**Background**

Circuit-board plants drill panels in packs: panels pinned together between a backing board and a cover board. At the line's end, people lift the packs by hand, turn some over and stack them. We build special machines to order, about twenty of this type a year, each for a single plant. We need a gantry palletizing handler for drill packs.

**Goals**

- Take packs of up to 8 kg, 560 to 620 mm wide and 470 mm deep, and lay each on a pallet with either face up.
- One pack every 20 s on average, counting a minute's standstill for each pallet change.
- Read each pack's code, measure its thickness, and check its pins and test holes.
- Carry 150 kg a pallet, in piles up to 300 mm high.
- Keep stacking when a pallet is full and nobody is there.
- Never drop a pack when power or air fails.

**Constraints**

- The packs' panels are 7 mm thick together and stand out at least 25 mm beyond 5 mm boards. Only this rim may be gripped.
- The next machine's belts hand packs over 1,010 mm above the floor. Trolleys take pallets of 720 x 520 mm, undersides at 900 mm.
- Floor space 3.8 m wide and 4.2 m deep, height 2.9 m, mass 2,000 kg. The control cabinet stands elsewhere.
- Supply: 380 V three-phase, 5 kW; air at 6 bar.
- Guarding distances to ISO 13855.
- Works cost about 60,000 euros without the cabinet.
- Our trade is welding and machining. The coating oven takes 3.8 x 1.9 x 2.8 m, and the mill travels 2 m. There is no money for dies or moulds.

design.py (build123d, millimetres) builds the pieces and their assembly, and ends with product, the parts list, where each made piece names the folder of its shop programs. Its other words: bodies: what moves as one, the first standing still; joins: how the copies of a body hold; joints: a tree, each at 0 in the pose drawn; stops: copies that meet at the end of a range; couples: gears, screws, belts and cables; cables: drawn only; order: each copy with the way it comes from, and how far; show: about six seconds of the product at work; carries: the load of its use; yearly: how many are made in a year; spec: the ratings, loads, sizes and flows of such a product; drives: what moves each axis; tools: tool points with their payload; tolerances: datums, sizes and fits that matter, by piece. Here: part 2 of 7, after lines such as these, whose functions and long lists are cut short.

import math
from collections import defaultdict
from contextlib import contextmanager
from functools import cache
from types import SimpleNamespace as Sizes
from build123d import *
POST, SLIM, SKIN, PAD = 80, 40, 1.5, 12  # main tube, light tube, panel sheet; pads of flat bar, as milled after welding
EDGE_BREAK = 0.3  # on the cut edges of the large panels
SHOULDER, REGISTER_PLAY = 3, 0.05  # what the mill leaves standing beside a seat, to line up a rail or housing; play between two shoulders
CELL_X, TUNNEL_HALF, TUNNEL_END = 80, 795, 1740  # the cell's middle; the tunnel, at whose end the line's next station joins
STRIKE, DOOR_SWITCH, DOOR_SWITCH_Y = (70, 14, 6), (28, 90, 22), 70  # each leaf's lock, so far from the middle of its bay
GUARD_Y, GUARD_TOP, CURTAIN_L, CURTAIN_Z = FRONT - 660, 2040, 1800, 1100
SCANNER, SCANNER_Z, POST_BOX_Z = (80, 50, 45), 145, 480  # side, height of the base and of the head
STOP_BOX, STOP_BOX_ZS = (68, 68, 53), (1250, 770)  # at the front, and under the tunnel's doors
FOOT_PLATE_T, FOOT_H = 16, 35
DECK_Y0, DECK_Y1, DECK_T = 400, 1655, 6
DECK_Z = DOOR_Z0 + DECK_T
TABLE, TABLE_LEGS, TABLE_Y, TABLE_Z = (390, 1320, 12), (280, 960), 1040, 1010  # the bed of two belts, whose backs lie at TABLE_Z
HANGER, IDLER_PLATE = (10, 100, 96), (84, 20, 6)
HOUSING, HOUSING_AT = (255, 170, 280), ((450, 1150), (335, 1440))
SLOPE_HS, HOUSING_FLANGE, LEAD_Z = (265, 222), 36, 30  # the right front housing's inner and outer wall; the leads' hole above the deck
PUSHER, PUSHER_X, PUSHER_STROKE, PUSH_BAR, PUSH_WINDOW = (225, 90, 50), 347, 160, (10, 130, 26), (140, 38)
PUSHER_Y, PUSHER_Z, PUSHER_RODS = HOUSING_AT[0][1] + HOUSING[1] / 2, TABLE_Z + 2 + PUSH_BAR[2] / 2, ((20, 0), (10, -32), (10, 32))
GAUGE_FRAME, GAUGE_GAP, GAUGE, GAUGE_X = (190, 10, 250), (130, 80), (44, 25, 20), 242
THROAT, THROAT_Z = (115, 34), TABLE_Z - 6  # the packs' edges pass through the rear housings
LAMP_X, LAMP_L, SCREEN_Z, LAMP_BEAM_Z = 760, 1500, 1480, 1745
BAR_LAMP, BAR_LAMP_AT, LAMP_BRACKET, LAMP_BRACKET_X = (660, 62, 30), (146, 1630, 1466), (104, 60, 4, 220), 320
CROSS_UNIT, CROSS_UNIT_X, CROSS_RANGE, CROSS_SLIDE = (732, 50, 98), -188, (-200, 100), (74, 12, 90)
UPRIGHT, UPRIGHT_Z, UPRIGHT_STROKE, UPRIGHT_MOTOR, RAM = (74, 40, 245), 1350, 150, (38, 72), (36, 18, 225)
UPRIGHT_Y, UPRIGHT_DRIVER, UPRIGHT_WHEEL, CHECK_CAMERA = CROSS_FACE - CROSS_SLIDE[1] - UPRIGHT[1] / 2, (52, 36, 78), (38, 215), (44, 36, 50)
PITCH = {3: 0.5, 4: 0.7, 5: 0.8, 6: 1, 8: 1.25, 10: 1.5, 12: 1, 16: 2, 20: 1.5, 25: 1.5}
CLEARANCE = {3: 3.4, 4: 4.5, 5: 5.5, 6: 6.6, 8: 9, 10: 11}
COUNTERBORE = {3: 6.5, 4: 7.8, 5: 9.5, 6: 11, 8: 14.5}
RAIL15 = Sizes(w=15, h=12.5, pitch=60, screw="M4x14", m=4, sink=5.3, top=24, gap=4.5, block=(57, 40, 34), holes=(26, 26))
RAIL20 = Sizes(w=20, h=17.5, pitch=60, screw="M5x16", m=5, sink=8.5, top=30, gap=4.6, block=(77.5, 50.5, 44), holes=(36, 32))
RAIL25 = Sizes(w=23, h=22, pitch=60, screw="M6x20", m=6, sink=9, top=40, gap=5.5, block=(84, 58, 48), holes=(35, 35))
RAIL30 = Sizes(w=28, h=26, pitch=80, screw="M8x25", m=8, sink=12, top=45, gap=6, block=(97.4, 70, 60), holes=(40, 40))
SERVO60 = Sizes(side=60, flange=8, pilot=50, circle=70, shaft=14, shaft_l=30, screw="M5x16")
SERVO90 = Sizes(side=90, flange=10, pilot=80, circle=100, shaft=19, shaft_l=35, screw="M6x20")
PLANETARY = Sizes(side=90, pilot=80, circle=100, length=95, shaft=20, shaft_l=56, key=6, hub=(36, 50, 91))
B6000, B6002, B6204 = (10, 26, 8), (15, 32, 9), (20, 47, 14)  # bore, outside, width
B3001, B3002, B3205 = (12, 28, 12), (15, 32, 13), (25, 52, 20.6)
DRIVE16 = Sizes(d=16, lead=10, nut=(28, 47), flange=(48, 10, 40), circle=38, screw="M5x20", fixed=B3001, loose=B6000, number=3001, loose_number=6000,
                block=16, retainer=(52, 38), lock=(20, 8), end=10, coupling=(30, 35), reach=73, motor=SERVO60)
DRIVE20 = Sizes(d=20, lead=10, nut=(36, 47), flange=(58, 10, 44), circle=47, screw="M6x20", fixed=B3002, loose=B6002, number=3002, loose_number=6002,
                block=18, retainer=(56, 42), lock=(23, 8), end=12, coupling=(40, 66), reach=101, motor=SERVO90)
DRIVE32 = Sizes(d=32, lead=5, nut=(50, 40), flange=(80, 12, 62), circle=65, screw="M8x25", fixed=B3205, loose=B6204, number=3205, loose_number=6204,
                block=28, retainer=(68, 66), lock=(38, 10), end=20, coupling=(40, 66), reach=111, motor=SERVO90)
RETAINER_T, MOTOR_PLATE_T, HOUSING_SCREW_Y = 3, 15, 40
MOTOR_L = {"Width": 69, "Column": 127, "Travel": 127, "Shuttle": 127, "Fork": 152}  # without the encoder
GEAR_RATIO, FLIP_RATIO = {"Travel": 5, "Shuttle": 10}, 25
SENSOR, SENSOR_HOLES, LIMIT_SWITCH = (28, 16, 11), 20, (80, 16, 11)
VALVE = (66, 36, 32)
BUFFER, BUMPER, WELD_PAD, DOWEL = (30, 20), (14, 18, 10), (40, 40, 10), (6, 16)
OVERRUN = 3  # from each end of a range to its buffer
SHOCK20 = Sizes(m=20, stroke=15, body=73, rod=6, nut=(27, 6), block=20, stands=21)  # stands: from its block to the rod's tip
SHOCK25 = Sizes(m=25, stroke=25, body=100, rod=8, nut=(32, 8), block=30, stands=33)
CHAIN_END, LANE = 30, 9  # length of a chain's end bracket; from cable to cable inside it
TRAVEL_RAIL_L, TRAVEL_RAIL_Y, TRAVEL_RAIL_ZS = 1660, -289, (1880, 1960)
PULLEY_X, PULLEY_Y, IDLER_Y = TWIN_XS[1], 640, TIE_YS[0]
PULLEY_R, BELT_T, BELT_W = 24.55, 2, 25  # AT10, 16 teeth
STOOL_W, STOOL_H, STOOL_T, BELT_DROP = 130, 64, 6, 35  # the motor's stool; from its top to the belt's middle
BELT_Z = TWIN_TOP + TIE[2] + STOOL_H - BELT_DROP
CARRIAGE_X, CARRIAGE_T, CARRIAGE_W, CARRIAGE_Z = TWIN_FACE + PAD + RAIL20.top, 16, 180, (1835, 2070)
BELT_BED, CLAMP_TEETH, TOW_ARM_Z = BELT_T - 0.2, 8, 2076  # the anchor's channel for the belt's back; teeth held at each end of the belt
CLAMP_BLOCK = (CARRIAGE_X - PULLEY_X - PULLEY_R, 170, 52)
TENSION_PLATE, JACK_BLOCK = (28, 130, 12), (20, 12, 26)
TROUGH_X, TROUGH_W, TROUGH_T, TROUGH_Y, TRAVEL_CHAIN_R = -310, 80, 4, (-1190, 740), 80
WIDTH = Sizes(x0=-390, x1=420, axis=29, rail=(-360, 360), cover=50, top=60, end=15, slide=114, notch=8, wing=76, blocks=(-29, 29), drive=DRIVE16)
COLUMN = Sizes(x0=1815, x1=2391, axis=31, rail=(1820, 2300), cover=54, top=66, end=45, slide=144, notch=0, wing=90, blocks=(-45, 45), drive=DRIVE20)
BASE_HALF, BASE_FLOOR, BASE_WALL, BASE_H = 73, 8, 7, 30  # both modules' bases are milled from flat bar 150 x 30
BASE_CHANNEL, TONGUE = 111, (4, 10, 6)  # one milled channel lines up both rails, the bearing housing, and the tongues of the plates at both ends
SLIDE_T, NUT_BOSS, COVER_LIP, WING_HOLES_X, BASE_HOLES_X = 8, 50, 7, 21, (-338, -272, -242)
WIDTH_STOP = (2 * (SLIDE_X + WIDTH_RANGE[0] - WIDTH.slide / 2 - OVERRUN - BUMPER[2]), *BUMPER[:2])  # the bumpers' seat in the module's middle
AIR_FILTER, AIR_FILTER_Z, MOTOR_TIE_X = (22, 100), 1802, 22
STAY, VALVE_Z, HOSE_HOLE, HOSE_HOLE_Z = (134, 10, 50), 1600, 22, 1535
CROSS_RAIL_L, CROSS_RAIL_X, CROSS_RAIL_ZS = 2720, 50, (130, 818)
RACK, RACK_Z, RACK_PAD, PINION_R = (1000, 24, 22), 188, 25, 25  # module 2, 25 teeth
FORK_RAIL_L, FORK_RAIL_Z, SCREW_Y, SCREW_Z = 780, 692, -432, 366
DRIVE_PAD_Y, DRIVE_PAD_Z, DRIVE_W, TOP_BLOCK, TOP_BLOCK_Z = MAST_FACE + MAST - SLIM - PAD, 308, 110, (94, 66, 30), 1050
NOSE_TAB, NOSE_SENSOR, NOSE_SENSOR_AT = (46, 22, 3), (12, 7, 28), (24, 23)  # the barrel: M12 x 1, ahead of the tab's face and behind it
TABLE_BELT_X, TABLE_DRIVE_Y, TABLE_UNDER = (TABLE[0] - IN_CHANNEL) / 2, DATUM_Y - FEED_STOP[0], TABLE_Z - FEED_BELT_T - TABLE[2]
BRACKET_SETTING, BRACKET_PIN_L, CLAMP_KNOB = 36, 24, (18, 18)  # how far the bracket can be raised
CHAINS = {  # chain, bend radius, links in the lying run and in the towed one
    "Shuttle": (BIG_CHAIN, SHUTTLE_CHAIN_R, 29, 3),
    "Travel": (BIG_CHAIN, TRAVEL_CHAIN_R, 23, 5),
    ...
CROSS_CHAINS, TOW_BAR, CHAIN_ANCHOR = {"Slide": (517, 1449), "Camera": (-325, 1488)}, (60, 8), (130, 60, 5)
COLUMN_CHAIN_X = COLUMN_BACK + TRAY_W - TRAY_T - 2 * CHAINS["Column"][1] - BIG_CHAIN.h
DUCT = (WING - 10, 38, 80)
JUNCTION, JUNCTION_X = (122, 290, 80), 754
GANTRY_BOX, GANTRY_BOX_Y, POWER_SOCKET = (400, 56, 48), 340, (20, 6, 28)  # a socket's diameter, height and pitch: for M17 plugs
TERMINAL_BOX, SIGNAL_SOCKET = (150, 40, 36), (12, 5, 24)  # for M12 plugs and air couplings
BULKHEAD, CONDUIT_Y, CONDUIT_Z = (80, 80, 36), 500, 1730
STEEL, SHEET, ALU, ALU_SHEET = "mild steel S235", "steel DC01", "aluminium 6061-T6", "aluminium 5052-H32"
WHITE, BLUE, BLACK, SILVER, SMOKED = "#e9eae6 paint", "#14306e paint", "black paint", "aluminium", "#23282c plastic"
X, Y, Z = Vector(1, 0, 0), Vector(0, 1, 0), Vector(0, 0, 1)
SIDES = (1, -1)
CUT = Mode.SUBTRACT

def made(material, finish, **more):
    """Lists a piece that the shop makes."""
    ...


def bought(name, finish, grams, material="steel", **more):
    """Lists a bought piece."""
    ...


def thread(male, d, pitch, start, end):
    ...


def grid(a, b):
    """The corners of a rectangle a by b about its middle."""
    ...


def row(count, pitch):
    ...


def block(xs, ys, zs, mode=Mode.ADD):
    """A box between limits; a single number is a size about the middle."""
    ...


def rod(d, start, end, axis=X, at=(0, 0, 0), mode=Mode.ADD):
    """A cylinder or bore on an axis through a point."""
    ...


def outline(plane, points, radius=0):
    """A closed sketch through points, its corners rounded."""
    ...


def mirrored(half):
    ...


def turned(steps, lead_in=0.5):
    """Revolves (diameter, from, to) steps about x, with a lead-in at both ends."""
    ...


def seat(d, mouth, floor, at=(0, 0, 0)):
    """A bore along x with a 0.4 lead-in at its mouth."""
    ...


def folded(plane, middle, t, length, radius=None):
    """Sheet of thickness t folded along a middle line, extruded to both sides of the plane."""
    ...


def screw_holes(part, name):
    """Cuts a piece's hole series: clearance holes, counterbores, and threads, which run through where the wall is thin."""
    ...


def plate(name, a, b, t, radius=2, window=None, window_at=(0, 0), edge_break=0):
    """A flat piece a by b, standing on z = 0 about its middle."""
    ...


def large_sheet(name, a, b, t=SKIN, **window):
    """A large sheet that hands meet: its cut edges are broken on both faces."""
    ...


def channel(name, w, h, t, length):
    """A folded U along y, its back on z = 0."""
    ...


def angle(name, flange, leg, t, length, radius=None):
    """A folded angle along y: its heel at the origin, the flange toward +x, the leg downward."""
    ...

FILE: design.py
@bought("fluted clamp knob 18 with M5 x 14 stud", "black plastic", 8, "bakelite", threads=[thread(True, 5, PITCH[5], (0, 0, 0), (0, 0, -14))])
def make_clamp_knob():
    d, h = CLAMP_KNOB
    with BuildPart() as part:
        rod(d, 6, h, Z)
        fillet(part.edges().filter_by(GeomType.CIRCLE), 3)
        with PolarLocations(d / 2 + 1, 8, 360 / 16):
            Cylinder(2, 3 * h, mode=CUT)
        rod(13, 0, 7, Z)
        rod(5, -14, 0, Z)
    return part.part


@bought("electromagnetic guard lock 250 N with coded safety switch and magnetic catch, 2 channels, 24 V 4 W", "black plastic", 220, "ABS")
def make_door_switch():
    return plate("Door switch", *DOOR_SWITCH)


@bought("coded steel strike for an electromagnetic guard lock", "zinc steel", 44)
def make_door_strike():
    return plate("Door strike", *STRIKE)


@bought("levelling foot M16 x 80, base 80, 800 kg", "zinc steel", 260, threads=[thread(True, 16, 2, (0, 0, 0), (0, 0, 80))])
def make_levelling_foot():
    with BuildPart() as part:
        revolve(outline(Plane.XZ, [(0, -FOOT_H), (40, -FOOT_H), (40, 5 - FOOT_H), (14, -12), (8, -9), (8, 80), (0, 80)]), Axis.Z)
        with BuildSketch():
            RegularPolygon(12, 6, major_radius=False)
        extrude(amount=-9)
    return part.part


@bought("ISO4032 M16", "zinc steel", 34)
def make_foot_nut():
    with BuildPart() as part:
        with BuildSketch():
            RegularPolygon(12, 6, major_radius=False)
            Circle(8, mode=CUT)
        extrude(amount=14.8)
    return part.part


# ---------------------------------------------------------------- pieces: table, reader, lamps and electrics
@made(ALU_SHEET, WHITE)
def make_deck():
    return large_sheet("Deck", 2 * TUNNEL_HALF - 10, DECK_Y1 - DECK_Y0, DECK_T)


@made(ALU, "dark grey aluminium")
def make_table():  # hard anodised, for the belts that slide on it
    return plate("Table", *TABLE, 10, edge_break=EDGE_BREAK)


@made(ALU, SILVER)
def make_table_leg():
    with BuildPart() as part:
        turned([(30, 0, TABLE_UNDER - DECK_Z)])
        screw_holes(part, "Table leg")
    return part.part


@made(ALU, SILVER)
def make_table_hanger():
    with BuildPart() as part:
        block(*HANGER[:2], (-HANGER[2], 0))
        screw_holes(part, "Table hanger")
    return part.part


@made(STEEL, "zinc steel")
def make_idler_plate():
    return plate("Idler plate", *IDLER_PLATE, 4)


@made(SHEET, BLUE)
def make_throat_cheek():
    w, _, h = HOUSING
    return plate("Throat cheek", w, h, SKIN, 2 * SKIN, (2 * THROAT[0], THROAT[1]), (-w / 2, THROAT_Z + THROAT[1] / 2 - DECK_Z - h / 2))


def hood(name, inner_h, outer_h, inner_foot):
    """A housing's flange, outer wall, top and inner wall, in one strip between its two cheeks."""
    w, depth, _ = HOUSING
    half = (w - SKIN) / 2
    with BuildPart() as part:
        folded(Plane.XZ, [(half + HOUSING_FLANGE, SKIN / 2), (half, SKIN / 2), (half, outer_h - SKIN / 2), (-half, inner_h - SKIN / 2), (-half, inner_foot)],
               SKIN, depth - 2 * SKIN)
        rod(HOSE_HOLE, 0, w, at=(0, 0, LEAD_Z), mode=CUT)
        screw_holes(part, name)
    return part.part


@made(SHEET, BLUE)
def make_throat_hood():
    return hood("Throat hood", HOUSING[2], HOUSING[2], THROAT_Z + THROAT[1] - DECK_Z)


@made(SHEET, BLUE)
def make_sloping_hood():
    return hood("Sloping hood", *SLOPE_HS, PUSHER_Z + PUSH_WINDOW[1] / 2 - DECK_Z)


@made(SHEET, BLUE)
def make_sloping_cheek():
    half = HOUSING[0] / 2
    with BuildPart() as part:
        extrude(outline(Plane.XY, [(-half, 0), (half, 0), (half, SLOPE_HS[1]), (-half, SLOPE_HS[0])], 2 * SKIN), amount=SKIN, dir=Z)
    return part.part


@made(SHEET, BLUE)
def make_throat_apron():
    return plate("Throat apron", HOUSING[1] - 2 * SKIN, THROAT_Z - DECK_Z, SKIN, 1)


@made(SHEET, BLUE)
def make_housing_wall():
    w, depth, h = HOUSING
    deck, middle = (h - SKIN) / 2, depth / 2
    with BuildPart() as part:
        add(channel("Housing wall", w, depth - 2 * SKIN, SKIN, h - SKIN))
        rod(HOSE_HOLE, -w, 0, at=(0, deck - LEAD_Z, middle), mode=CUT)
        with BuildSketch(Plane.YZ), Locations((deck - PUSHER_Z + DECK_Z, middle)):
            RectangleRounded(*reversed(PUSH_WINDOW), 4.5)
        extrude(amount=w, mode=CUT)
    return part.part


@made(SHEET, BLUE)
def make_housing_top():
    w, depth, h = HOUSING
    with BuildPart() as part:
        folded(Plane.YZ, [(0, h - SKIN / 2), (depth - SKIN / 2, h - SKIN / 2), (depth - SKIN / 2, SKIN / 2), (depth + HOUSING_FLANGE, SKIN / 2)], SKIN, w)
        screw_holes(part, "Housing top")
    return part.part


PUSHER_DRIVE = "guided electric cylinder with ball screw, stroke 160, servo motor 24 V 30 W with driver and absolute encoder, 90 N"


@bought(PUSHER_DRIVE, SILVER, 1900, "aluminium")
def make_centring_cylinder():
    """Its face at x = 0, the rods' axes at z = 0."""
    (length, w, h), under = PUSHER, TABLE_UNDER - PUSHER_Z
    with BuildPart() as part:
        block((0, length), w, (under, under + h))
        chamfer(part.edges().filter_by(Axis.X), 3)
        for d, y in PUSHER_RODS:
            rod(d + 0.1, 0, length - 5, at=(0, y, 0), mode=CUT)
        screw_holes(part, "Centring cylinder")
    return part.part


@bought(PUSHER_DRIVE, "bright steel", 600)
def make_centring_cylinder_rod():
    with BuildPart() as part:
        block((-11, -1), PUSHER[1], PUSH_BAR[2])
        for d, y in PUSHER_RODS:
            rod(d, -1, PUSHER[0] - 8, at=(0, y, 0))
        screw_holes(part, "Centring cylinder rod")
    return part.part


@made("acetal (POM)", "white plastic")
def make_push_bar():
    with BuildPart() as part:
        block((-PUSH_BAR[0], 0), *PUSH_BAR[1:])
        screw_holes(part, "Push bar")
    return part.part


@made(ALU, SILVER)
def make_gauge_frame():
    """A C round the packs' edge, with a laser gauge on each of its arms."""
    (w, t, h), (depth, gap) = GAUGE_FRAME, GAUGE_GAP
    with BuildPart() as part:
        with BuildSketch(Plane.XZ):
            RectangleRounded(w, h, 4.5, align=Align.MIN)
            with Locations((0, THROAT_Z + THROAT[1] / 2 - DECK_Z)):
                RectangleRounded(2 * depth, gap, 12, mode=CUT)
        extrude(amount=-t)
        screw_holes(part, "Gauge frame")
    return part.part


@bought("laser displacement sensor, 30 +- 15 mm, class 1, IO-Link, 24 V 1 W", "black plastic", 60, "aluminium")
def make_laser_gauge():
    return plate("Laser gauge", *GAUGE)


@made(STEEL, WHITE)
def make_reader_foot():
    return plate("Reader foot", 140, 140, 8, 6)


@made(STEEL, WHITE)
def make_reader_cap():
    return plate("Reader cap", POST, POST, 6, 6)


@bought("LED bar light, blue, 420 x 125, 24 V 30 W", "#2f7fe0 plastic", 1400, "aluminium")
def make_reader_light():
    with BuildPart() as part:
        block(420, 125, (0, 40))
        block(404, 109, (38, 40), CUT)
        screw_holes(part, "Reader light")
    return part.part


@bought("code reading camera with lens and ring light, 24 V 8 W", SILVER, 600, "aluminium")
def make_reader_camera():
    with BuildPart() as part:
        block(118, 70, (0, 40))
        block(84, 44, (38, 40), CUT)
        screw_holes(part, "Reader camera")
    return part.part


@bought("code reading camera with lens and ring light, 24 V 8 W", "black plastic", 500, "aluminium")
def make_reader_lens():
    with BuildPart() as part:
        turned([(80, 0, 25), (106, 25, 60), (100, 60, 92), (110, 92, 116)], 2)
    return part.part


@bought("light controller with display, 24 V", "black plastic", 350, "ABS")
def make_light_controller():
    with BuildPart() as part:
        block(80, 97, (0, 50))
        fillet(part.edges().filter_by(Axis.Z), 3)
        block((-22, -2), 50, (49, 50), CUT)
        for y in (-22, 0, 22):
            rod(12, -52, -40, at=(0, y, 25))
        screw_holes(part, "Light controller")
    return part.part


@bought("camera interface unit, 24 V", "black plastic", 300, "ABS")
def make_camera_interface():
    return plate("Camera interface", 60, 60, 98, 4)


@bought("LED tube batten 1500, 24 V 22 W", "white plastic", 900, "PC")
def make_tube_lamp():
    with BuildPart() as part:
        block((-20, 34), LAMP_L, (0, 4))
        block(24, LAMP_L, (4, 18))
        rod(32, 10 - LAMP_L / 2, LAMP_L / 2 - 10, Y, (0, 0, 28))
        screw_holes(part, "Tube lamp")
    return part.part


@bought("LED bar lamp 660, 24 V 15 W", "white plastic", 700, "PC")
def make_bar_lamp():
    return plate("Bar lamp", *BAR_LAMP, 4)


@bought("LED strip lamp 960, 24 V 12 W", "white plastic", 450, "PC")
def make_strip_lamp():
    return plate("Strip lamp", 960, 24, 30, 4)


@made(STEEL, WHITE)
def make_lamp_bracket():
    return angle("Lamp bracket", *LAMP_BRACKET)


CROSS_MODULE = "linear actuator with ball screw 12 x 10 and rail guide, stroke 300, servo motor 24 V 100 W with driver and absolute encoder, 180 N"
UPRIGHT_SLIDE = "electric slide actuator with ball screw, stroke 150, servo motor 24 V 30 W with brake, driver, absolute encoder and hand wheel, 90 N"


def cross_track(xs, play=0, mode=Mode.ADD):
    """The T that the cross unit's slide runs in, behind its face at y = 0."""
    block(xs, (-1, 8), 24 + 2 * play, mode)
    block(xs, (8 - play, 24 + play), 56 + 2 * play, mode)


@bought(CROSS_MODULE, BLACK, 7200, "aluminium")
def make_cross_unit():
    """Its face at y = 0, its slide at x = 0; the motor lies under the cover at the left end."""
    (length, depth, h), reach = CROSS_UNIT, CROSS_SLIDE[0] / 2 + OVERRUN
    left, right = CROSS_UNIT_X - length / 2, CROSS_UNIT_X + length / 2
    with BuildPart() as part:
        block((left, right), (0, depth), h)
        chamfer(part.edges().filter_by(Axis.X).group_by(Axis.Y)[0], 4)
        cross_track((CROSS_RANGE[0] - reach, CROSS_RANGE[1] + reach), 0.05, CUT)
        for seam in (left + 12, left + 200, left + 240, right - 20):  # end cap, motor cover, bearing block, end plate
            block((seam, seam + 1.5), (0, 1.5), h, CUT)
        screw_holes(part, "Cross unit")
    return part.part


@bought(CROSS_MODULE, SILVER, 600, "aluminium")
def make_cross_unit_slide():
    length, t, h = CROSS_SLIDE
    with BuildPart() as part:
        block(length, (-t, -0.5), h)
        cross_track(length)
        screw_holes(part, "Cross unit slide")
    return part.part


@bought(UPRIGHT_SLIDE, SILVER, 1500, "aluminium")
def make_upright_slide():
    (w, depth, h), (d, length) = UPRIGHT, UPRIGHT_MOTOR
    with BuildPart() as part:
        block(w, depth, (0, h))
        chamfer(part.edges().filter_by(Axis.Z), 2)
        rod(d, h, h + length, Z)
        block(RAM[0] + 0.1, RAM[1] + 0.1, (0, RAM[2] + OVERRUN), CUT)
        screw_holes(part, "Upright slide")
    return part.part


@bought(UPRIGHT_SLIDE, "black plastic", 180, "PA6")
def make_upright_slide_driver():
    w, depth, h = UPRIGHT_DRIVER
    with BuildPart() as part:
        block((-w, 0), depth, (-h, 0))
        chamfer(part.edges().filter_by(Axis.Y).group_by(Axis.X)[0], 10)
    return part.part


@bought(UPRIGHT_SLIDE, "black plastic", 15, "PA6")
def make_upright_slide_wheel():  # it is pushed in to wind the slide by hand, and stands still in work
    with BuildPart() as part:
        turned([(UPRIGHT_WHEEL[0], 0, 12)], 2)
        rod(UPRIGHT_WHEEL[0] - 16, 0, 12, mode=CUT)
    return part.part


@bought(UPRIGHT_SLIDE, SILVER, 450, "aluminium")
def make_upright_slide_ram():
    with BuildPart() as part:
        block(*RAM[:2], (-OVERRUN, RAM[2]))
        block(*UPRIGHT[:2], (-OVERRUN - 10, -OVERRUN))
        screw_holes(part, "Upright slide ram")
    return part.part


@bought("inspection camera with lens and ring light, Ethernet and 24 V 6 W in one lead", "black plastic", 260, "aluminium")
def make_check_camera():
    w, depth, h = CHECK_CAMERA
    with BuildPart() as part:
        block(UPRIGHT[0], depth, (0, 4))
        block(w, depth, (0, h))
        rod(28, h, h + 26, Z)
        rod(40, h + 26, h + 36, Z)
        rod(22, h + 33, h + 36, Z, mode=CUT)
        screw_holes(part, "Check camera")
    return part.part


def tow_bar(axis):
    """From the upright slide's side to the end of a chain's lying run."""
    size, _, links, _ = CHAINS[axis]
    return angle(f"{axis} tow bar", abs(CROSS_CHAINS[axis][0]) + links * size.pitch + CHAIN_END - UPRIGHT[0] / 2, *TOW_BAR, size.w, 12)


@made(STEEL, WHITE)
def make_slide_tow_bar():
    return tow_bar("Slide")


@made(STEEL, WHITE)
def make_camera_tow_bar():
    return tow_bar("Camera")


@made(STEEL, WHITE)
def make_chain_anchor():
    return plate("Chain anchor", *CHAIN_ANCHOR)


@bought("lid for slotted wiring duct 40", "#b9c0c4 plastic", 90, "PVC")
def make_wiring_duct_lid():
    length, w, _ = DUCT
    with BuildPart() as part:  # its barbs catch under the duct's lips
        extrude(outline(Plane.YZ, mirrored([(w / 2, 1.5), (w / 2, 0), (w / 2 - 3, 0), (w / 2 - 3, -2), (w / 2 - 2.5, -2), (w / 2 - 3.5, -5), (w / 2 - 4.2, -5),
                                            (w / 2 - 4.2, 0)])), amount=length / 2, both=True)
    return part.part


@bought("slotted wiring duct 40 x 80", "#b9c0c4 plastic", 330, "PVC")
def make_wiring_duct():
    length, w, h = DUCT
    with BuildPart() as part:
        block(length, w, (0, h))
        block(length, w - 4, (2, h - 2), CUT)
        block(length, w - 6, (2, h), CUT)
        with BuildSketch(Plane.XZ):
            with Locations((0, 46)), GridLocations(20, 0, 35, 1):
                Rectangle(6, 52)
        extrude(amount=w, both=True, mode=CUT)
        screw_holes(part, "Wiring duct")
    return part.part


@bought("connector box with a modular plug for the cabinet's motor, encoder, 24 V and air lines, and keyed sockets, 400 V 25 A", "black plastic", 2600, "aluminium")
def make_connector_box():
    """The rail beam's back at y = 0. Three rows of sockets and a conduit gland stand on top, one row underneath."""
    (w, depth, h), (d, proud, pitch) = JUNCTION, POWER_SOCKET
    back = depth + 5 - POST
    with BuildPart() as part:
        block(w, (5 - POST, back), (-h, 0))
        block(w + 36, (10 - POST, -10), (-3, 0))
        block(93, (back, back + 29), (-62, -19))
        block(83, (back + 9, back + 29), (-57, -24), CUT)
        for x in row(4, pitch):
            for k in (1, 2, 3):
                rod(d, 0, proud, Z, (x, 12 + k * pitch, 0))
            rod(d, -h - proud, -h, Z, (x, 12 + 2 * pitch, 0))
        rod(38, 0, proud, Z, (0, back - 40, 0))
        screw_holes(part, "Connector box")
    return part.part


@bought("junction box with a conduit gland, 14 keyed sockets and air couplings, 400 V 25 A", "grey plastic", 1300, "aluminium")
def make_gantry_box():
    (length, w, h), (d, proud, pitch) = GANTRY_BOX, POWER_SOCKET
    with BuildPart() as part:
        block(length, w, (0, h))
        for x in row(14, pitch):
            rod(d, w / 2, w / 2 + proud, Y, (x, 0, h / 2))
        screw_holes(part, "Gantry box")
    return part.part


@bought("emergency stop button in a yellow box, two channels, 24 V", "yellow plastic", 170, "PC")
def make_emergency_stop():
    return plate("Emergency stop", *STOP_BOX, 5)


@bought("emergency stop button in a yellow box, two channels, 24 V", "red plastic", 30, "PC")
def make_emergency_stop_button():
    with BuildPart() as part:
        turned([(29.5, 0, 11), (18, 11, 20), (40, 20, 39)], 2)
    return part.part


@bought("bulkhead connector for the gantry's motor, encoder, 24 V and air lines, with earth contact, 400 V 25 A", "black plastic", 450, "aluminium")
def make_bulkhead_connector():
    with BuildPart() as part:
        block(BULKHEAD[0], BULKHEAD[1], (0, BULKHEAD[2]))
        fillet(part.edges().filter_by(Axis.Z), 6)
        rod(46, -16, 0, Z)
        rod(38, -16, -2, Z, mode=CUT)
        screw_holes(part, "Bulkhead connector")
    return part.part


@bought("fieldbus terminal box with 14 keyed M12 sockets and air couplings, 24 V 16 A", "grey plastic", 300, "PA6")
def make_terminal_box():
    (length, w, h), (d, proud, pitch) = TERMINAL_BOX, SIGNAL_SOCKET
    with BuildPart() as part:
        block(length, w, (0, h))
        for x in row(5, pitch):
            rod(d, -w / 2 - proud, w / 2 + proud, Y, (x, 0, h / 2))
        for x in row(4, pitch):
            rod(d, h, h + proud, Z, (x, 0, 0))
        screw_holes(part, "Terminal box")
    return part.part


@bought("earth stud M8 with nut and toothed washer", "brass", 15, "brass", threads=[thread(True, 8, 1.25, (0, 0, 0), (0, 0, -8))])
def make_earth_stud():
    with BuildPart() as part:
        rod(8, -8, 12, Z)
        with BuildSketch():
            RegularPolygon(6.5, 6, major_radius=False)
        extrude(amount=8)
    return part.part


@bought("safety light curtain bar, type 4, 30 mm resolution, 1800 long, 24 V", "yellow paint", 1900, "aluminium")
def make_light_curtain():
    return plate("Light curtain", 30, CURTAIN_L, 30)


@bought("safety laser scanner, type 3, 270 degrees, 5 m, 24 V 6 W", "yellow plastic", 800, "aluminium")
def make_safety_scanner():
    side, base, head = SCANNER
    with BuildPart() as part:
        block(side, base, (0, side))
        with Locations(Plane((0, (base + head) / 2, side / 2), z_dir=Y)):
            Cone(side / 2 - 10, side / 2 - 3, head)
        screw_holes(part, "Safety scanner")
    return part.part


@bought("inductive limit switch, 5 mm, normally closed, 24 V", "grey plastic", 30, "PA6")
def make_limit_switch():
    return plate("Limit switch", *LIMIT_SWITCH)


@bought("in-line air filter, 5 um, 6 mm push-in ports, M6 stud", SILVER, 45, "aluminium", threads=[thread(True, 6, 1, (0, 0, 0), (0, 0, -8))])
def make_air_filter():
    d, length = AIR_FILTER
    with BuildPart() as part:
        for size, start, end in ((6, -8, 0), (d - 8, 0, 25), (d, 25, length - 20), (d + 4, length - 20, length)):
            rod(size, start, end, Z)
    return part.part


@bought("cable tie 4.8 x 250", "black plastic", 1.5, "PA6", flexible=True)
def make_cable_tie():
    half, flat = SERVO60.side / 2, 0.31 * SERVO60.side
    with BuildPart() as part:
        for out, mode in ((1.2, Mode.ADD), (0, CUT)):
            a, b = half + out, flat + out / 2
            extrude(outline(Plane.YZ, mirrored([(b, -a), (a, -b), (a, b), (b, a)])), amount=2.4, both=True, mode=mode)
    return part.part


@bought("photoelectric sensor, 24 V PNP", "#4a90d9 plastic", 15, "ABS")
def make_photo_sensor():
    return plate("Photo sensor", *SENSOR)


BARREL_SENSOR = "diffuse photoelectric sensor M12 x 1 with lock nut, range 200 mm, 24 V PNP"


@bought(BARREL_SENSOR, "grey steel", 18, "brass", threads=[thread(True, NOSE_SENSOR[0], PITCH[12], (0, 0, 0), (0, 0, -NOSE_SENSOR[2]))])
def make_nose_sensor():  # it sees the trolley that takes the pallet
    d, ahead, behind = NOSE_SENSOR
    with BuildPart() as part:
        rod(d, -behind, ahead, Z)
        with BuildSketch():
            RegularPolygon(8, 6, major_radius=False)
        extrude(amount=4)
    return part.part


@bought(BARREL_SENSOR, "#4a90d9 plastic", 1, "PC")
def make_nose_sensor_cap():
    with BuildPart() as part:
        rod(NOSE_SENSOR[0] - 0.5, NOSE_SENSOR[1], NOSE_SENSOR[1] + 6, Z)
        fillet(part.edges().sort_by(Axis.Z)[-1], 1)
    return part.part


@bought("5/2 double solenoid valve with pilot check valves and manual release, 24 V 1 W, 6 bar", SILVER, 140, "aluminium")
def make_air_valve():
    with BuildPart() as part:
        block(VALVE[0], VALVE[1], (0, VALVE[2]))
        chamfer(part.edges().filter_by(Axis.X), 2)
        for y in (-9, 9):  # push-in fittings
            rod(10, VALVE[0] / 2, VALVE[0] / 2 + 12, at=(0, y, 20))
        screw_holes(part, "Air valve")
    return part.part


@bought("polyurethane rubber buffer 30 x 20, 90 Shore A, 18 J, with M8 stud", "black rubber", 32, "rubber", threads=[thread(True, 8, 1.25, (0, 0, 0), (0, 0, -8))])
def make_buffer():
    with BuildPart() as part:
        rod(BUFFER[0], 0, BUFFER[1], Z)
        rod(8, -8, 0, Z)
    return part.part


def shock_absorber(size):
    """Along z, its lock nut seated on z = 0. The rod stays out in all normal work, and is drawn as one with the body"""
    nose = size.stands - size.stroke
    with BuildPart() as part:
        rod(size.m, nose - size.body, nose, Z)
        rod(size.rod, nose, size.stands, Z)
        with BuildSketch():
            RegularPolygon(size.nut[0] / 2, 6, major_radius=False)
        extrude(amount=size.nut[1])
    return part.part


def shock_thread(size):
    return [thread(True, size.m, PITCH[size.m], (0, 0, 0), (0, 0, size.stands - size.stroke - size.body))]


@bought("hydraulic shock absorber M20 x 1.5, stroke 15, 59 J, with lock nut", "blackened steel", 150, threads=shock_thread(SHOCK20))
def make_travel_shock_buffer():  # the head brings 31 J, and its drive 15 J more over the stroke
    return shock_absorber(SHOCK20)


@bought("hydraulic shock absorber M25 x 1.5, stroke 25, 150 J, with lock nut", "blackened steel", 340, threads=shock_thread(SHOCK25))
def make_shuttle_shock_buffer():  # the laden shuttle brings 78 J, and its drive 62 J more over the stroke
    return shock_absorber(SHOCK25)


# Each energy chain is drawn as its lying run and its rolling loop, which slides over the run
def chain_links(chain, pins):
    """Links between pins in the xz plane: two cheeks with their pivots, and a crossbar over the cables on each side."""
    links = [Location(((a[0] + b[0]) / 2, (a[1] + b[1]) / 2), math.degrees(math.atan2(b[1] - a[1], b[0] - a[0]))) for a, b in zip(pins, pins[1:])]
    reach, half = chain.pitch / 2, chain.h / 2
    rims = [[(link * Pos(x, side * y)).position for link in links for x,
             y in ((-0.64 * reach, half), (0.64 * reach, half), (0.8 * reach, half / 2))] for side in SIDES]
    with BuildSketch(Plane.XZ) as cheek:
        with BuildLine():
            first, last = ([(link * Pos(x, side * half / 2)).position for side in SIDES] for link, x in ((links[0], -reach), (links[-1], reach + 1)))
            Polyline(first[0], *rims[0], *last, *reversed(rims[1]), first[1], close=True)
        make_face()
        with Locations(*pins[1:-1]):
            Circle(chain.h / 6, mode=CUT)
    cheeks = [Solid.extrude(Pos(0, side * chain.w / 2) * cheek.sketch.face(), Y * (-4 * side)) for side in SIDES]
    bar = Solid.make_box(reach, 3, chain.w - 6, Plane((-reach / 2, -1.5, 3 - chain.w / 2)))
    add(cheeks[0].fuse(cheeks[1], *[Plane.XZ * link * Pos(0, side * (half - 2)) * bar for link in links for side in SIDES]))


def chain_bracket(chain, x, z, floor=-1):
    """The end bracket beyond x: an open U whose floor takes the screws."""
    block((x, x + CHAIN_END), chain.w, (z - chain.h / 2, z + chain.h / 2))
    block((x, x + CHAIN_END), chain.w - 8, (z + floor * (chain.h / 2 - 4), z - floor * chain.h / 2), CUT)


def chain_run(axis):
    """The lying run, from under the loop's centre toward +x."""
    chain, _, links, _ = CHAINS[axis]
    with BuildPart() as part:
        chain_links(chain, [(k * chain.pitch, 0) for k in range(-1, links + 1)])
        chain_bracket(chain, links * chain.pitch, 0)
        screw_holes(part, f"{axis} chain run")
    return part.part


def chain_loop(axis):
    chain, radius, _, links = CHAINS[axis]
    step = 2 * math.asin(chain.pitch / 2 / radius)
    bend = [(-radius * math.sin(k * step), radius * (1 + math.cos(k * step))) for k in range(1, int(math.pi / step) + 1)]
    with BuildPart() as part:
        chain_links(chain, [(k * chain.pitch, 2 * radius) for k in range(links, -1, -1)] + bend)
        chain_bracket(chain, links * chain.pitch, 2 * radius, 1 if axis == "Column" else -1)
        split(bisect_by=Plane.XY.offset(chain.h / 2 + 1))
        screw_holes(part, f"{axis} chain loop")
    return part.part


@bought("energy chain 25 x 48, R60", "black plastic", 1300, "PA6")
def make_shuttle_chain_run():
    return chain_run("Shuttle")


@bought("energy chain 25 x 48, R60", "black plastic", 330, "PA6")
def make_shuttle_chain_loop():
    return chain_loop("Shuttle")


@bought("energy chain 25 x 48, R80", "black plastic", 530, "PA6")
def make_travel_chain_run():
    return chain_run("Travel")


@bought("energy chain 25 x 48, R80", "black plastic", 450, "PA6")
def make_travel_chain_loop():
    return chain_loop("Travel")


@bought("energy chain 25 x 48, R63", "black plastic", 250, "PA6")
def make_column_chain_run():
    return chain_run("Column")


@bought("energy chain 25 x 48, R63", "black plastic", 480, "PA6")
def make_column_chain_loop():
    return chain_loop("Column")


@bought("energy chain 18 x 42, R42", "black plastic", 260, "PA6")
def make_fork_chain_run():
    return chain_run("Fork")


@bought("energy chain 18 x 42, R42", "black plastic", 170, "PA6")
def make_fork_chain_loop():
    return chain_loop("Fork")


@bought("energy chain 21 x 22, R45", "black plastic", 80, "PA6")
def make_slide_chain_run():
    return chain_run("Slide")


@bought("energy chain 21 x 22, R45", "black plastic", 150, "PA6")
def make_slide_chain_loop():
    return chain_loop("Slide")


@bought("energy chain 8 x 22, R24", "black plastic", 25, "PA6")
def make_camera_chain_run():
    return chain_run("Camera")


@bought("energy chain 8 x 22, R24", "black plastic", 70, "PA6")
def make_camera_chain_loop():
    return chain_loop("Camera")


# ---------------------------------------------------------------- pieces: guides, screws, bearings and motors
def rail_section(rail, play=0):
    w, h = rail.w / 2 + play, rail.h
    waist = w - 0.13 * rail.w
    return outline(Plane.YZ, mirrored([(w, -play), (w, h * 0.45), (waist, h * 0.58), (waist, h * 0.68), (w, h * 0.8), (w, h + play)]))


def rail_holes(rail, length):
    return row(int((length - 20) // rail.pitch) + 1, rail.pitch)


def profile_rail(rail, length):
    with BuildPart() as part:
        extrude(rail_section(rail), amount=length / 2, both=True)
        with Locations(*[(x, 0, rail.h) for x in rail_holes(rail, length)]):
            CounterBoreHole(CLEARANCE[rail.m] / 2, COUNTERBORE[rail.m] / 2, rail.sink)
    return part.part


def guide_block(name, rail):
    length, steel, w = rail.block
    with BuildPart() as part:
        block(steel, w, (rail.gap, rail.top))
        block(length, w - 1, (rail.gap, rail.top - 1))  # end caps and seals
        extrude(rail_section(rail, 0.05), amount=length, both=True, mode=CUT)
        screw_holes(part, name)
    return part.part


def journal(drive):
    """From the screw's shoulder to the end of its lock nut's thread."""
    return math.ceil(drive.fixed[2]) + drive.lock[1] + 3


def shoulder(module):
    return module.x1 + MOTOR_PLATE_T - module.drive.reach


def ball_screw(drive, length):
    """The shoulder for the fixed bearing at x = 0, the thread toward -x. The ball track is left off"""
    with BuildPart() as part:
        turned([(drive.loose[0], -length - drive.loose[2] - 1, -length), (drive.d, -length, 0), (drive.fixed[0], 0, journal(drive)),
                (drive.end, journal(drive), journal(drive) + round(0.45 * drive.coupling[1]))])
    return part.part

def ball_nut(name, drive):
    """The flange seats at x = 0, the body lies toward +x."""
    d, t, flats = drive.flange
    with BuildPart() as part:
        turned([(d, -t, 0), (drive.nut[0], 0, drive.nut[1])])
        block(200, d, flats, Mode.INTERSECT)
        rod(drive.d + 0.1, -t, drive.nut[1], mode=CUT)
        screw_holes(part, name)
    return part.part


def inner_ring(bearing):
    bore, outside, width = bearing
    with BuildPart() as part:
        rod(bore + 0.32 * (outside - bore), 0, width, Z)
        rod(bore, 0, width, Z, mode=CUT)
    return part.part


def outer_ring(bearing):
    bore, outside, width = bearing
    with BuildPart() as part:
        rod(outside, 0, width, Z)
        chamfer(part.edges().filter_by(GeomType.CIRCLE), 0.3)
        rod(bore + 0.32 * (outside - bore) + 0.06, 0, width, Z, mode=CUT)
        for face in (0, width):  # the seals lie below the faces
            rod(outside - 0.28 * (outside - bore), face - 0.3, face + 0.3, Z, mode=CUT)
    return part.part


def lock_nut(drive):
    d, length = drive.lock
    with BuildPart() as part:
        turned([(d, 0, length)], 1)
        rod(drive.fixed[0], 0, length, mode=CUT)
        for side in SIDES:  # slots for the hook spanner
            block((0, length), 4, (side * (d / 2 - 1.5), side * d), CUT)
    return part.part


def lock_thread(drive, male):
    start = drive.fixed[2] - 1 if male else 0
    return [thread(male, drive.fixed[0], 1.5 if drive.fixed[0] > 20 else 1, (start, 0, 0), (journal(drive) if male else drive.lock[1], 0, 0))]


def coupling(drive):
    d, length = drive.coupling
    with BuildPart() as part:
        turned([(d, 0, length * 0.4), (d - 3, length * 0.4, length * 0.6), (d, length * 0.6, length)])
        rod(drive.end, 0, length / 2, mode=CUT)
        rod(drive.motor.shaft, length / 2, length, mode=CUT)
        for x0, x1 in ((0, length * 0.3), (length * 0.7, length)):  # slit and clamp screw of each hub
            block((x0, x1), (0, d), 1, CUT)
            rod(5.5, 5, d, Z, ((x0 + x1) / 2, d * 0.36, 0), CUT)
    return part.part


def servo_body(motor, start, end):
    """The stator's housing, relieved at its corners for the flange screws, with its power plug."""
    with BuildSketch(Plane.YZ.offset(start)) as section:
        Rectangle(motor.side, motor.side)
        with Locations(*grid(motor.side, motor.side)):
            RectangleRounded(motor.side * 0.38, motor.side * 0.38, 4, mode=CUT)
    extrude(section.sketch, amount=end - start)
    block((end - 24, end - 4), (-motor.side / 2 - 12, 0), 18)


def encoder_cap(motor, start):
    turned([(motor.side - 2, start, start + 26), (motor.side - 14, start + 26, start + 38)], 2)
    block((start + 5, start + 21), (-motor.side / 2 - 10, 0), 16)


def servo(name, motor, length, cap=True):
    """The flange at x = 0, the body toward +x."""
    with BuildPart() as part:
        block((0, motor.flange), motor.side, motor.side)
        chamfer(part.edges().filter_by(Axis.X), 2)
        rod(motor.pilot - 0.04, -3, 0)
        servo_body(motor, motor.flange, length)
        if cap:
            encoder_cap(motor, length)
        rod(motor.shaft + 0.1, -3, length - 8, mode=CUT)
        screw_holes(part, name)
    return part.part


def servo_shaft(motor, length):
    with BuildPart() as part:
        turned([(motor.shaft, -motor.shaft_l, length - 8.1)])
    return part.part


def planetary_case(name):
    """The output's flange at x = 0, the motor's at the far end."""
    gear = PLANETARY
    with BuildPart() as part:
        block((0, 14), gear.side, gear.side)
        block((gear.length - 25, gear.length), gear.side, gear.side)
        chamfer(part.edges().filter_by(Axis.X), 3)
        rod(gear.pilot - 0.04, -4, gear.length)
        rod(gear.shaft + 0.1, -4, gear.hub[1], mode=CUT)
        rod(gear.hub[0] + 0.1, gear.hub[1], gear.length, mode=CUT)
        seat(SERVO90.pilot, gear.length, gear.length - 3.5)
        screw_holes(part, name)
    return part.part


def planetary_input():
    """The sun gear's clamp hub, slit where it takes the motor's shaft."""
    (d, start, end), floor = PLANETARY.hub, PLANETARY.length - SERVO90.shaft_l - 1
    with BuildPart() as part:
        turned([(d, start + 0.1, end)])
        seat(SERVO90.shaft, end, floor)
        block((end - 20, end), (0, d), 1, CUT)
    return part.part


def geared_shaft():
    gear = PLANETARY
    with BuildPart() as part:
        turned([(gear.shaft, -gear.shaft_l, gear.hub[1] - 0.1)])
        block((4 - gear.shaft_l, -22), gear.key, (-gear.shaft / 2 - 2.5, 0))  # DIN 6885 key
    return part.part


def keyed_bore(d, key, start, end):
    """A bore along x with a DIN 6885 keyway toward -z."""
    rod(d, start, end, mode=CUT)
    block((start, end), key, (-d / 2 - key / 2 + 0.2, 0), CUT)


@bought("profile rail and carriage 20, standard, 1660 long, 17.8 kN", "ground steel", 3670, "bearing steel")
def make_travel_rail():
    return profile_rail(RAIL20, TRAVEL_RAIL_L)


@bought("profile rail and carriage 20, standard, 1660 long, 17.8 kN", "ground steel", 300, "bearing steel")
def make_travel_guide_block():
    return guide_block("Travel guide block", RAIL20)


@bought("profile rail and carriage 30, standard, 2720 long, 38.7 kN", "ground steel", 12160, "bearing steel")
def make_shuttle_rail():
    return profile_rail(RAIL30, CROSS_RAIL_L)


@bought("profile rail and carriage 30, standard, 2720 long, 38.7 kN", "ground steel", 880, "bearing steel")
def make_shuttle_guide_block():
    return guide_block("Shuttle guide block", RAIL30)


@bought("profile rail and carriage 25, standard, 780 long, 26.5 kN", "ground steel", 2500, "bearing steel")
def make_fork_rail():
    return profile_rail(RAIL25, FORK_RAIL_L)


@bought("profile rail and carriage 25, standard, 780 long, 26.5 kN", "ground steel", 510, "bearing steel")
def make_fork_guide_block():
    return guide_block("Fork guide block", RAIL25)


@bought("profile rail and carriage 15, low, 720 long, 7.8 kN", "ground steel", 900, "bearing steel")
def make_width_rail():
    return profile_rail(RAIL15, WIDTH.rail[1] - WIDTH.rail[0])


@bought("profile rail and carriage 15, low, 720 long, 7.8 kN", "ground steel", 150, "bearing steel")
def make_width_guide_block():
    return guide_block("Width guide block", RAIL15)


@bought("profile rail and carriage 15, low, 480 long, 7.8 kN", "ground steel", 600, "bearing steel")
def make_column_rail():
    return profile_rail(RAIL15, COLUMN.rail[1] - COLUMN.rail[0])


@bought("profile rail and carriage 15, low, 480 long, 7.8 kN", "ground steel", 150, "bearing steel")
def make_column_guide_block():
    return guide_block("Column guide block", RAIL15)


@bought("ball screw 16 x 10 with left and right threads and two nuts, 752 long, 10.8 kN", "bright steel", 1180, "bearing steel", threads=lock_thread(DRIVE16, True))
def make_width_ball_screw():
    return ball_screw(DRIVE16, shoulder(WIDTH) - WIDTH.x0)


@bought("ball screw 16 x 10 with left and right threads and two nuts, 752 long, 10.8 kN", "grey steel", 240, "bearing steel")
def make_width_ball_nut():
    return ball_nut("Width ball nut", DRIVE16)


@bought("bearing lock nut M12 x 1", "blackened steel", 12, threads=lock_thread(DRIVE16, False))
def make_width_lock_nut():
    return lock_nut(DRIVE16)


@bought("elastomer coupling with clamp hubs 30 x 35, bores 10 and 14, 6.3 N m", SILVER, 50, "aluminium")
def make_width_coupling():
    return coupling(DRIVE16)


@bought("ball screw and nut 20 x 10, thread 490 long, 12 kN", "bright steel", 1200, "bearing steel", threads=lock_thread(DRIVE20, True))
def make_column_ball_screw():
    return ball_screw(DRIVE20, shoulder(COLUMN) - COLUMN.x0)


@bought("ball screw and nut 20 x 10, thread 490 long, 12 kN", "grey steel", 380, "bearing steel")
def make_column_ball_nut():
    return ball_nut("Column ball nut", DRIVE20)


@bought("bearing lock nut M15 x 1", "blackened steel", 15, threads=lock_thread(DRIVE20, False))
def make_column_lock_nut():
    return lock_nut(DRIVE20)


@bought("elastomer coupling with clamp hubs 40 x 66, bores 12 and 19, 17 N m", SILVER, 160, "aluminium")
def make_column_coupling():
    return coupling(DRIVE20)


@bought("ball screw and nut 32 x 5, thread 684 long, 18.8 kN", "blackened steel", 4300, "bearing steel", threads=lock_thread(DRIVE32, True))
def make_fork_ball_screw():
    return ball_screw(DRIVE32, TOP_BLOCK_Z - SCREW_Z)


@bought("ball screw and nut 32 x 5, thread 684 long, 18.8 kN", "grey steel", 620, "bearing steel")
def make_fork_ball_nut():
    return ball_nut("Fork ball nut", DRIVE32)


@bought("bearing lock nut M25 x 1.5", "blackened steel", 48, threads=lock_thread(DRIVE32, False))
def make_fork_lock_nut():
    return lock_nut(DRIVE32)


@bought("elastomer coupling with clamp hubs 40 x 66, bores 20 and 19, 17 N m", SILVER, 150, "aluminium")
def make_fork_coupling():
    return coupling(DRIVE32)


@bought("BEARING 6000", "bright steel", 5, "bearing steel")
def make_inner_ring_6000():
    return inner_ring(B6000)


@bought("BEARING 6000", "bright steel", 14, "bearing steel")
def make_outer_ring_6000():
    return outer_ring(B6000)


@bought("BEARING 6002", "bright steel", 9, "bearing steel")
def make_inner_ring_6002():
    return inner_ring(B6002)


@bought("BEARING 6002", "bright steel", 21, "bearing steel")
def make_outer_ring_6002():
    return outer_ring(B6002)


@bought("BEARING 6204", "bright steel", 32, "bearing steel")
def make_inner_ring_6204():
    return inner_ring(B6204)


@bought("BEARING 6204", "bright steel", 74, "bearing steel")
def make_outer_ring_6204():
    return outer_ring(B6204)


@bought("double-row angular contact ball bearing 3001 2RS", "bright steel", 8, "bearing steel")
def make_inner_ring_3001():
    return inner_ring(B3001)


@bought("double-row angular contact ball bearing 3001 2RS", "bright steel", 22, "bearing steel")
def make_outer_ring_3001():
    return outer_ring(B3001)


@bought("double-row angular contact ball bearing 3002 2RS", "bright steel", 11, "bearing steel")
def make_inner_ring_3002():
    return inner_ring(B3002)


@bought("double-row angular contact ball bearing 3002 2RS", "bright steel", 28, "bearing steel")
def make_outer_ring_3002():
    return outer_ring(B3002)


@bought("double-row angular contact ball bearing 3205 2RS", "bright steel", 58, "bearing steel")
def make_inner_ring_3205():
    return inner_ring(B3205)


@bought("double-row angular contact ball bearing 3205 2RS", "bright steel", 122, "bearing steel")
def make_outer_ring_3205():
    return outer_ring(B3205)


@bought("AC servo motor 400 W, 1.27 N m, 3000 rpm, 17-bit absolute encoder", SILVER, 1090, "aluminium")
def make_width_motor():
    return servo("Width motor", SERVO60, MOTOR_L["Width"], cap=False)


@bought("AC servo motor 400 W, 1.27 N m, 3000 rpm, 17-bit absolute encoder", "bright steel", 110)
def make_width_motor_shaft():
    return servo_shaft(SERVO60, MOTOR_L["Width"])


@bought("AC servo motor 400 W, 1.27 N m, 3000 rpm, 17-bit absolute encoder", "black plastic", 100, "PA6")
def make_width_motor_encoder():
    with BuildPart() as part:
        encoder_cap(SERVO60, MOTOR_L["Width"])
    return part.part


SERVO_750 = "AC servo motor 750 W, 2.4 N m, 3000 rpm, with 2.5 N m brake and 17-bit absolute encoder"


@bought(SERVO_750, BLACK, 3460, "aluminium")
def make_column_motor():
    return servo("Column motor", SERVO90, MOTOR_L["Column"])


@bought(SERVO_750, "bright steel", 340)
def make_column_motor_shaft():
    return servo_shaft(SERVO90, MOTOR_L["Column"])


@bought("AC servo motor 1 kW, 3.2 N m, 3000 rpm, with 4.5 N m brake and 17-bit absolute encoder", BLACK, 4200, "aluminium")
def make_fork_motor():
    return servo("Fork motor", SERVO90, MOTOR_L["Fork"])


@bought("AC servo motor 1 kW, 3.2 N m, 3000 rpm, with 4.5 N m brake and 17-bit absolute encoder", "bright steel", 400)
def make_fork_motor_shaft():
    return servo_shaft(SERVO90, MOTOR_L["Fork"])


TRAVEL_GEAR, SHUTTLE_GEAR = (f"planetary gearbox {ratio}:1, size 90, keyed output 20, clamp hub 19" for ratio in GEAR_RATIO.values())


@bought(TRAVEL_GEAR, BLACK, 2840, "aluminium")
def make_travel_gearbox():
    return planetary_case("Travel gearbox")


@bought(TRAVEL_GEAR, "bright steel", 200)
def make_travel_gearbox_input():
    return planetary_input()


@bought(TRAVEL_GEAR, "bright steel", 260)
def make_travel_gearbox_output():
    return geared_shaft()


@bought(SERVO_750, BLACK, 3460, "aluminium")
def make_travel_motor():
    return servo("Travel motor", SERVO90, MOTOR_L["Travel"])


@bought(SERVO_750, "bright steel", 340)
def make_travel_motor_shaft():
    return servo_shaft(SERVO90, MOTOR_L["Travel"])


@bought(SHUTTLE_GEAR, BLACK, 2840, "aluminium")
def make_shuttle_gearbox():
    return planetary_case("Shuttle gearbox")


@bought(SHUTTLE_GEAR, "bright steel", 200)
def make_shuttle_gearbox_input():
    return planetary_input()


@bought(SHUTTLE_GEAR, "bright steel", 260)
def make_shuttle_gearbox_output():
    return geared_shaft()


@bought(SERVO_750, BLACK, 3460, "aluminium")
def make_shuttle_motor():
    return servo("Shuttle motor", SERVO90, MOTOR_L["Shuttle"])


@bought(SERVO_750, "bright steel", 340)
def make_shuttle_motor_shaft():
    return servo_shaft(SERVO90, MOTOR_L["Shuttle"])


RACK_SET = "rack and pinion set, module 2, 25 teeth, rack 1000 long"  # teeth left off


@bought(RACK_SET, "blackened steel", 4100)
def make_rack():
    with BuildPart() as part:
        block(RACK[0], (-RACK[1], 0), (0, RACK[2]))
        screw_holes(part, "Rack")
    return part.part


@bought(RACK_SET, "blackened steel", 350)
def make_pinion():
    with BuildPart() as part:
        turned([(36, -23, -RACK[1] / 2), (2 * PINION_R, -RACK[1] / 2, RACK[1] / 2)])
        keyed_bore(PLANETARY.shaft, PLANETARY.key, -23, RACK[1] / 2)
        screw_holes(part, "Pinion")
    return part.part


def retainer(name, drive):
    """The plate that holds a fixed bearing's outer ring, on the thread's side."""
    with BuildPart() as part:
        with BuildSketch(Plane.YZ):
            RectangleRounded(*drive.retainer, 3)
            Circle((drive.fixed[1] - 5) / 2, mode=CUT)
        extrude(amount=-RETAINER_T)
        screw_holes(part, name)
    return part.part


def bearing_housing(name, drive, w, below, above):
    """The fixed bearing stands 0.1 proud of its face, so that the retainer presses on it."""
    with BuildPart() as part:
        block((0.1, drive.block), w - REGISTER_PLAY, (-below, above))
        seat(drive.fixed[1], 0.1, drive.fixed[2])
        rod(drive.fixed[1] - 4, 0, drive.block, mode=CUT)
        screw_holes(part, name)
    return part.part


def tongues(way, floor):
    """Two bosses on a plate's face that lie in the corners of a module base's channel."""
    edge = (BASE_CHANNEL - REGISTER_PLAY) / 2
    for side in SIDES:
        block(way, (side * edge, side * (edge - TONGUE[1])), (floor, floor + TONGUE[2]))


def motor_plate(name, motor, w, below, above, module=None):
    with BuildPart() as part:
        block((-MOTOR_PLATE_T, 0), w, (-below, above))
        chamfer(part.edges().filter_by(Axis.X).group_by(Axis.Z)[-1], 5)
        if module:
            tongues((-MOTOR_PLATE_T - TONGUE[0], -MOTOR_PLATE_T), BASE_FLOOR - module.axis)
        seat(motor.pilot, 0, -MOTOR_PLATE_T)
        screw_holes(part, name)
    return part.part


# ---------------------------------------------------------------- pieces: the two screw modules
def base_section():
    """A channel with a sensor groove along each side."""
    half, inside, edge, ledge = BASE_HALF, BASE_HALF - BASE_WALL, BASE_CHANNEL / 2, BASE_FLOOR + SHOULDER
    return mirrored([(half, 0), (half, 15), (half - 1.5, 15), (half - 1.5, 18), (half, 18), (half, BASE_H), (inside, BASE_H),
                     (inside, ledge), (edge, ledge), (edge, BASE_FLOOR)])


def module_base(name, module):
    with BuildPart() as part:
        extrude(outline(Plane.YZ, base_section()), amount=module.x1 - module.x0, dir=X)
        screw_holes(part, name)
    return part.part


def module_end(name, module):
    _, outside, width = module.drive.loose
    with BuildPart() as part:
        block((-module.end, 0), 2 * BASE_HALF + 4, (0, module.cover))
        tongues((0, TONGUE[0]), BASE_FLOOR)
        with BuildSketch(Plane.XY.offset(module.cover - COVER_LIP - 1)):  # steps for the cover's lips
            with GridLocations(0, 2 * BASE_HALF, 1, 2):
                RectangleRounded(32 if module.end > 20 else 48, 32, 4.5)
        extrude(amount=module.cover, mode=CUT)
        seat(outside, 0, -width - 1, (0, 0, module.axis))  # the bearing floats
        rod(outside - 4, 0, -width - 3, at=(0, 0, module.axis), mode=CUT)
        screw_holes(part, name)
    return part.part


def module_slide(name, module):
    """A plate on the guide blocks, a boss for the ball nut, and two wings that reach round the cover."""
    under, start, drive = BASE_FLOOR + RAIL15.top, -module.slide / 2, module.drive
    with BuildPart() as part:
        block(module.slide, 2 * module.wing, (under, module.top))
        block(module.slide, 2 * (BASE_HALF - BASE_WALL), (under + SLIDE_T, module.top), CUT)
        block(module.slide, drive.flange[0] - 4, (BASE_FLOOR + 2, module.cover - 2))
        if module.notch:  # room for the bumpers on the retainer
            with BuildSketch(), Locations((20 - module.notch - start, 0)):
                RectangleRounded(40, drive.retainer[0] + 20, 8.5)
            extrude(amount=module.cover, mode=CUT)
        seat(drive.nut[0] + 0.5, start, start + NUT_BOSS, (0, 0, module.axis))
        rod(drive.d + 3, start, -start, at=(0, 0, module.axis), mode=CUT)
        screw_holes(part, name)
    return part.part


@made("rubber NBR", "black rubber")
def make_module_bumper():
    return plate("Module bumper", *BUMPER)


@made(ALU, SILVER)
def make_width_stop():
    with BuildPart() as part:
        block(*WIDTH_STOP[:2], (0, WIDTH_STOP[2]))
        screw_holes(part, "Width stop")
    return part.part


def module_cover(name, module):
    with BuildPart() as part:
        folded(Plane.YZ, mirrored([(BASE_HALF - BASE_WALL - 3, -COVER_LIP), (BASE_HALF - BASE_WALL - 3, SKIN / 2)]), SKIN, module.x1 - module.x0 + 14)
        screw_holes(part, name)
    return part.part


@made("aluminium 6063-T6", SILVER)
def make_width_base():
    return module_base("Width base", WIDTH)


@made(ALU, SILVER)
def make_width_end_plate():
    return module_end("Width end plate", WIDTH)


@made(ALU, SILVER)
def make_width_slide():
    return module_slide("Width slide", WIDTH)


@made(ALU, SILVER)
def make_width_bearing_housing():
    return bearing_housing("Width bearing housing", WIDTH.drive, BASE_CHANNEL, WIDTH.axis - BASE_FLOOR, WIDTH.cover - WIDTH.axis)


@made(STEEL, "zinc steel")
def make_width_retainer():
    return retainer("Width retainer", WIDTH.drive)


@made(ALU, SILVER)
def make_width_motor_plate():
    return motor_plate("Width motor plate", SERVO60, 2 * BASE_HALF, WIDTH.axis, SERVO60.side / 2, WIDTH)


@made(ALU_SHEET, SILVER)
def make_width_cover():
    return module_cover("Width cover", WIDTH)


@made("aluminium 6063-T6", SILVER)
def make_column_base():
    return module_base("Column base", COLUMN)


@made(ALU, SILVER)
def make_column_end_plate():
    return module_end("Column end plate", COLUMN)


@made(ALU, SILVER)
def make_column_slide():
    return module_slide("Column slide", COLUMN)


@made(ALU, SILVER)
def make_column_bearing_housing():
    return bearing_housing("Column bearing housing", COLUMN.drive, BASE_CHANNEL, COLUMN.axis - BASE_FLOOR, COLUMN.cover - COLUMN.axis)


@made(STEEL, "zinc steel")
def make_column_retainer():
    return retainer("Column retainer", COLUMN.drive)


@made(ALU, SILVER)
def make_column_motor_plate():
    return motor_plate("Column motor plate", SERVO90, 2 * BASE_HALF, SERVO90.side / 2, SERVO90.side / 2, COLUMN)


@made(ALU_SHEET, SILVER)
def make_column_cover():
    return module_cover("Column cover", COLUMN)


# ---------------------------------------------------------------- pieces: travel axis
@made(ALU, SILVER)
def make_carriage_plate():
    with BuildPart() as part:
        block((0, CARRIAGE_T), CARRIAGE_W, (0, CARRIAGE_Z[1] - CARRIAGE_Z[0]))
        chamfer(part.edges().filter_by(Axis.X), 4)
        screw_holes(part, "Carriage plate")
    return part.part


@made(ALU, SILVER)
def make_belt_anchor():
    t, length, h = CLAMP_BLOCK
    with BuildPart() as part:
        block((-t, 0), length, (-h / 2, TOW_ARM_Z - BELT_Z))
        block((-t, BELT_BED - t), length, BELT_W + 1, CUT)  # the clamp seats on metal beside the belt
        screw_holes(part, "Belt anchor")
    return part.part


@made(STEEL, "zinc steel")
def make_belt_clamp():
    with BuildPart() as part:
        block(*CLAMP_BLOCK[1:], (0, 8))
        with BuildSketch():  # AT10 gaps: eight teeth of 184 N hold each end, against 550 N of pretension and half the 1000 N peak
            with GridLocations(10, 0, 2 * CLAMP_TEETH, 1):
                RectangleRounded(7, BELT_W + 3, 2.1)
        extrude(amount=2.5, mode=CUT)
        screw_holes(part, "Belt clamp")
    return part.part


@made(STEEL, WHITE)
def make_motor_stool():
    with BuildPart() as part:
        folded(Plane.XZ, mirrored([(STOOL_W / 2 + 38, STOOL_T / 2), (STOOL_W / 2 - 3, STOOL_T / 2), (STOOL_W / 2 - 3, STOOL_H - STOOL_T / 2)]), STOOL_T, 104, 8)
        rod(PLANETARY.pilot + 0.5, 0, STOOL_H, Z, mode=CUT)
        screw_holes(part, "Motor stool")
    return part.part


@made(STEEL, "zinc steel")
def make_tension_plate():
    with BuildPart() as part:
        with BuildSketch():
            RectangleRounded(*TENSION_PLATE[:2], 4)
            with GridLocations(0, 90, 1, 2):  # slots to tighten the belt
                SlotCenterToCenter(10, CLEARANCE[8], rotation=90, mode=CUT)
        extrude(amount=TENSION_PLATE[2])
        screw_holes(part, "Tension plate")
    return part.part


@made(STEEL, WHITE)
def make_tow_arm():
    return plate("Tow arm", CARRIAGE_X - TROUGH_X + 28, 60, 8)


@made(STEEL, WHITE)
def make_column_chain_arm():
    return angle("Column chain arm", 66, COLUMN_CHAIN_X - CARRIAGE_X, 8, 40, 12)


def belt(radius, t, w, span):
    """A toothed belt round two pulleys on x, along y; its teeth are left off"""
    with BuildPart() as part:
        with BuildSketch(Plane.YZ):
            SlotCenterToCenter(span, 2 * (radius + t))
            SlotCenterToCenter(span, 2 * radius, mode=CUT)
        extrude(amount=w / 2, both=True)
    return part.part


def pulley_teeth(radius, w, groove):
    with BuildSketch(Plane.YZ) as gaps:
        with PolarLocations(radius, 16, 360 / 32):
            Rectangle(groove, groove)
    extrude(gaps.sketch, amount=w / 2, both=True, mode=CUT)


def flanged(radius, w):
    return [(2 * radius + 6, -w / 2 - 1.5, -w / 2), (2 * radius, -w / 2, w / 2), (2 * radius + 6, w / 2, w / 2 + 1.5)]


@bought("timing belt AT10, 25 wide, steel cords, open length 3730", "black rubber", 560, "rubber", flexible=True)
def make_travel_belt():
    return belt(PULLEY_R, BELT_T, BELT_W, PULLEY_Y - IDLER_Y)


@bought("timing pulley AT10, 16 teeth, 25 mm belt, bore 20, keyway", SILVER, 150, "aluminium")
def make_travel_pulley():
    with BuildPart() as part:
        turned([(36, -23, -15), *flanged(PULLEY_R, BELT_W + 2)])
        pulley_teeth(PULLEY_R, BELT_W + 2, 5)
        keyed_bore(PLANETARY.shaft, PLANETARY.key, -23, 15)
        screw_holes(part, "Travel pulley")
    return part.part


@bought("idler pulley AT10, 16 teeth, on two ball bearings", SILVER, 150, "aluminium")
def make_travel_idler():
    with BuildPart() as part:
        turned(flanged(PULLEY_R, BELT_W + 2))
        pulley_teeth(PULLEY_R, BELT_W + 2, 5)
        rod(20.06, -15, 15, mode=CUT)
    return part.part


def idler_hub(d, bore, w, length, collar=0):
    with BuildPart() as part:
        turned([(d + 4, -length / 2, -w / 2 - 0.1), (d, -w / 2 - 0.1, w / 2 + 0.1), (d + 4, w / 2 + 0.1, length / 2 + collar)], 0.3)
        rod(bore, -length, length, mode=CUT)
    return part.part


@bought("idler pulley AT10, 16 teeth, on two ball bearings", "bright steel", 60)
def make_travel_idler_hub():
    return idler_hub(20, 10.2, 30, 34, 1)
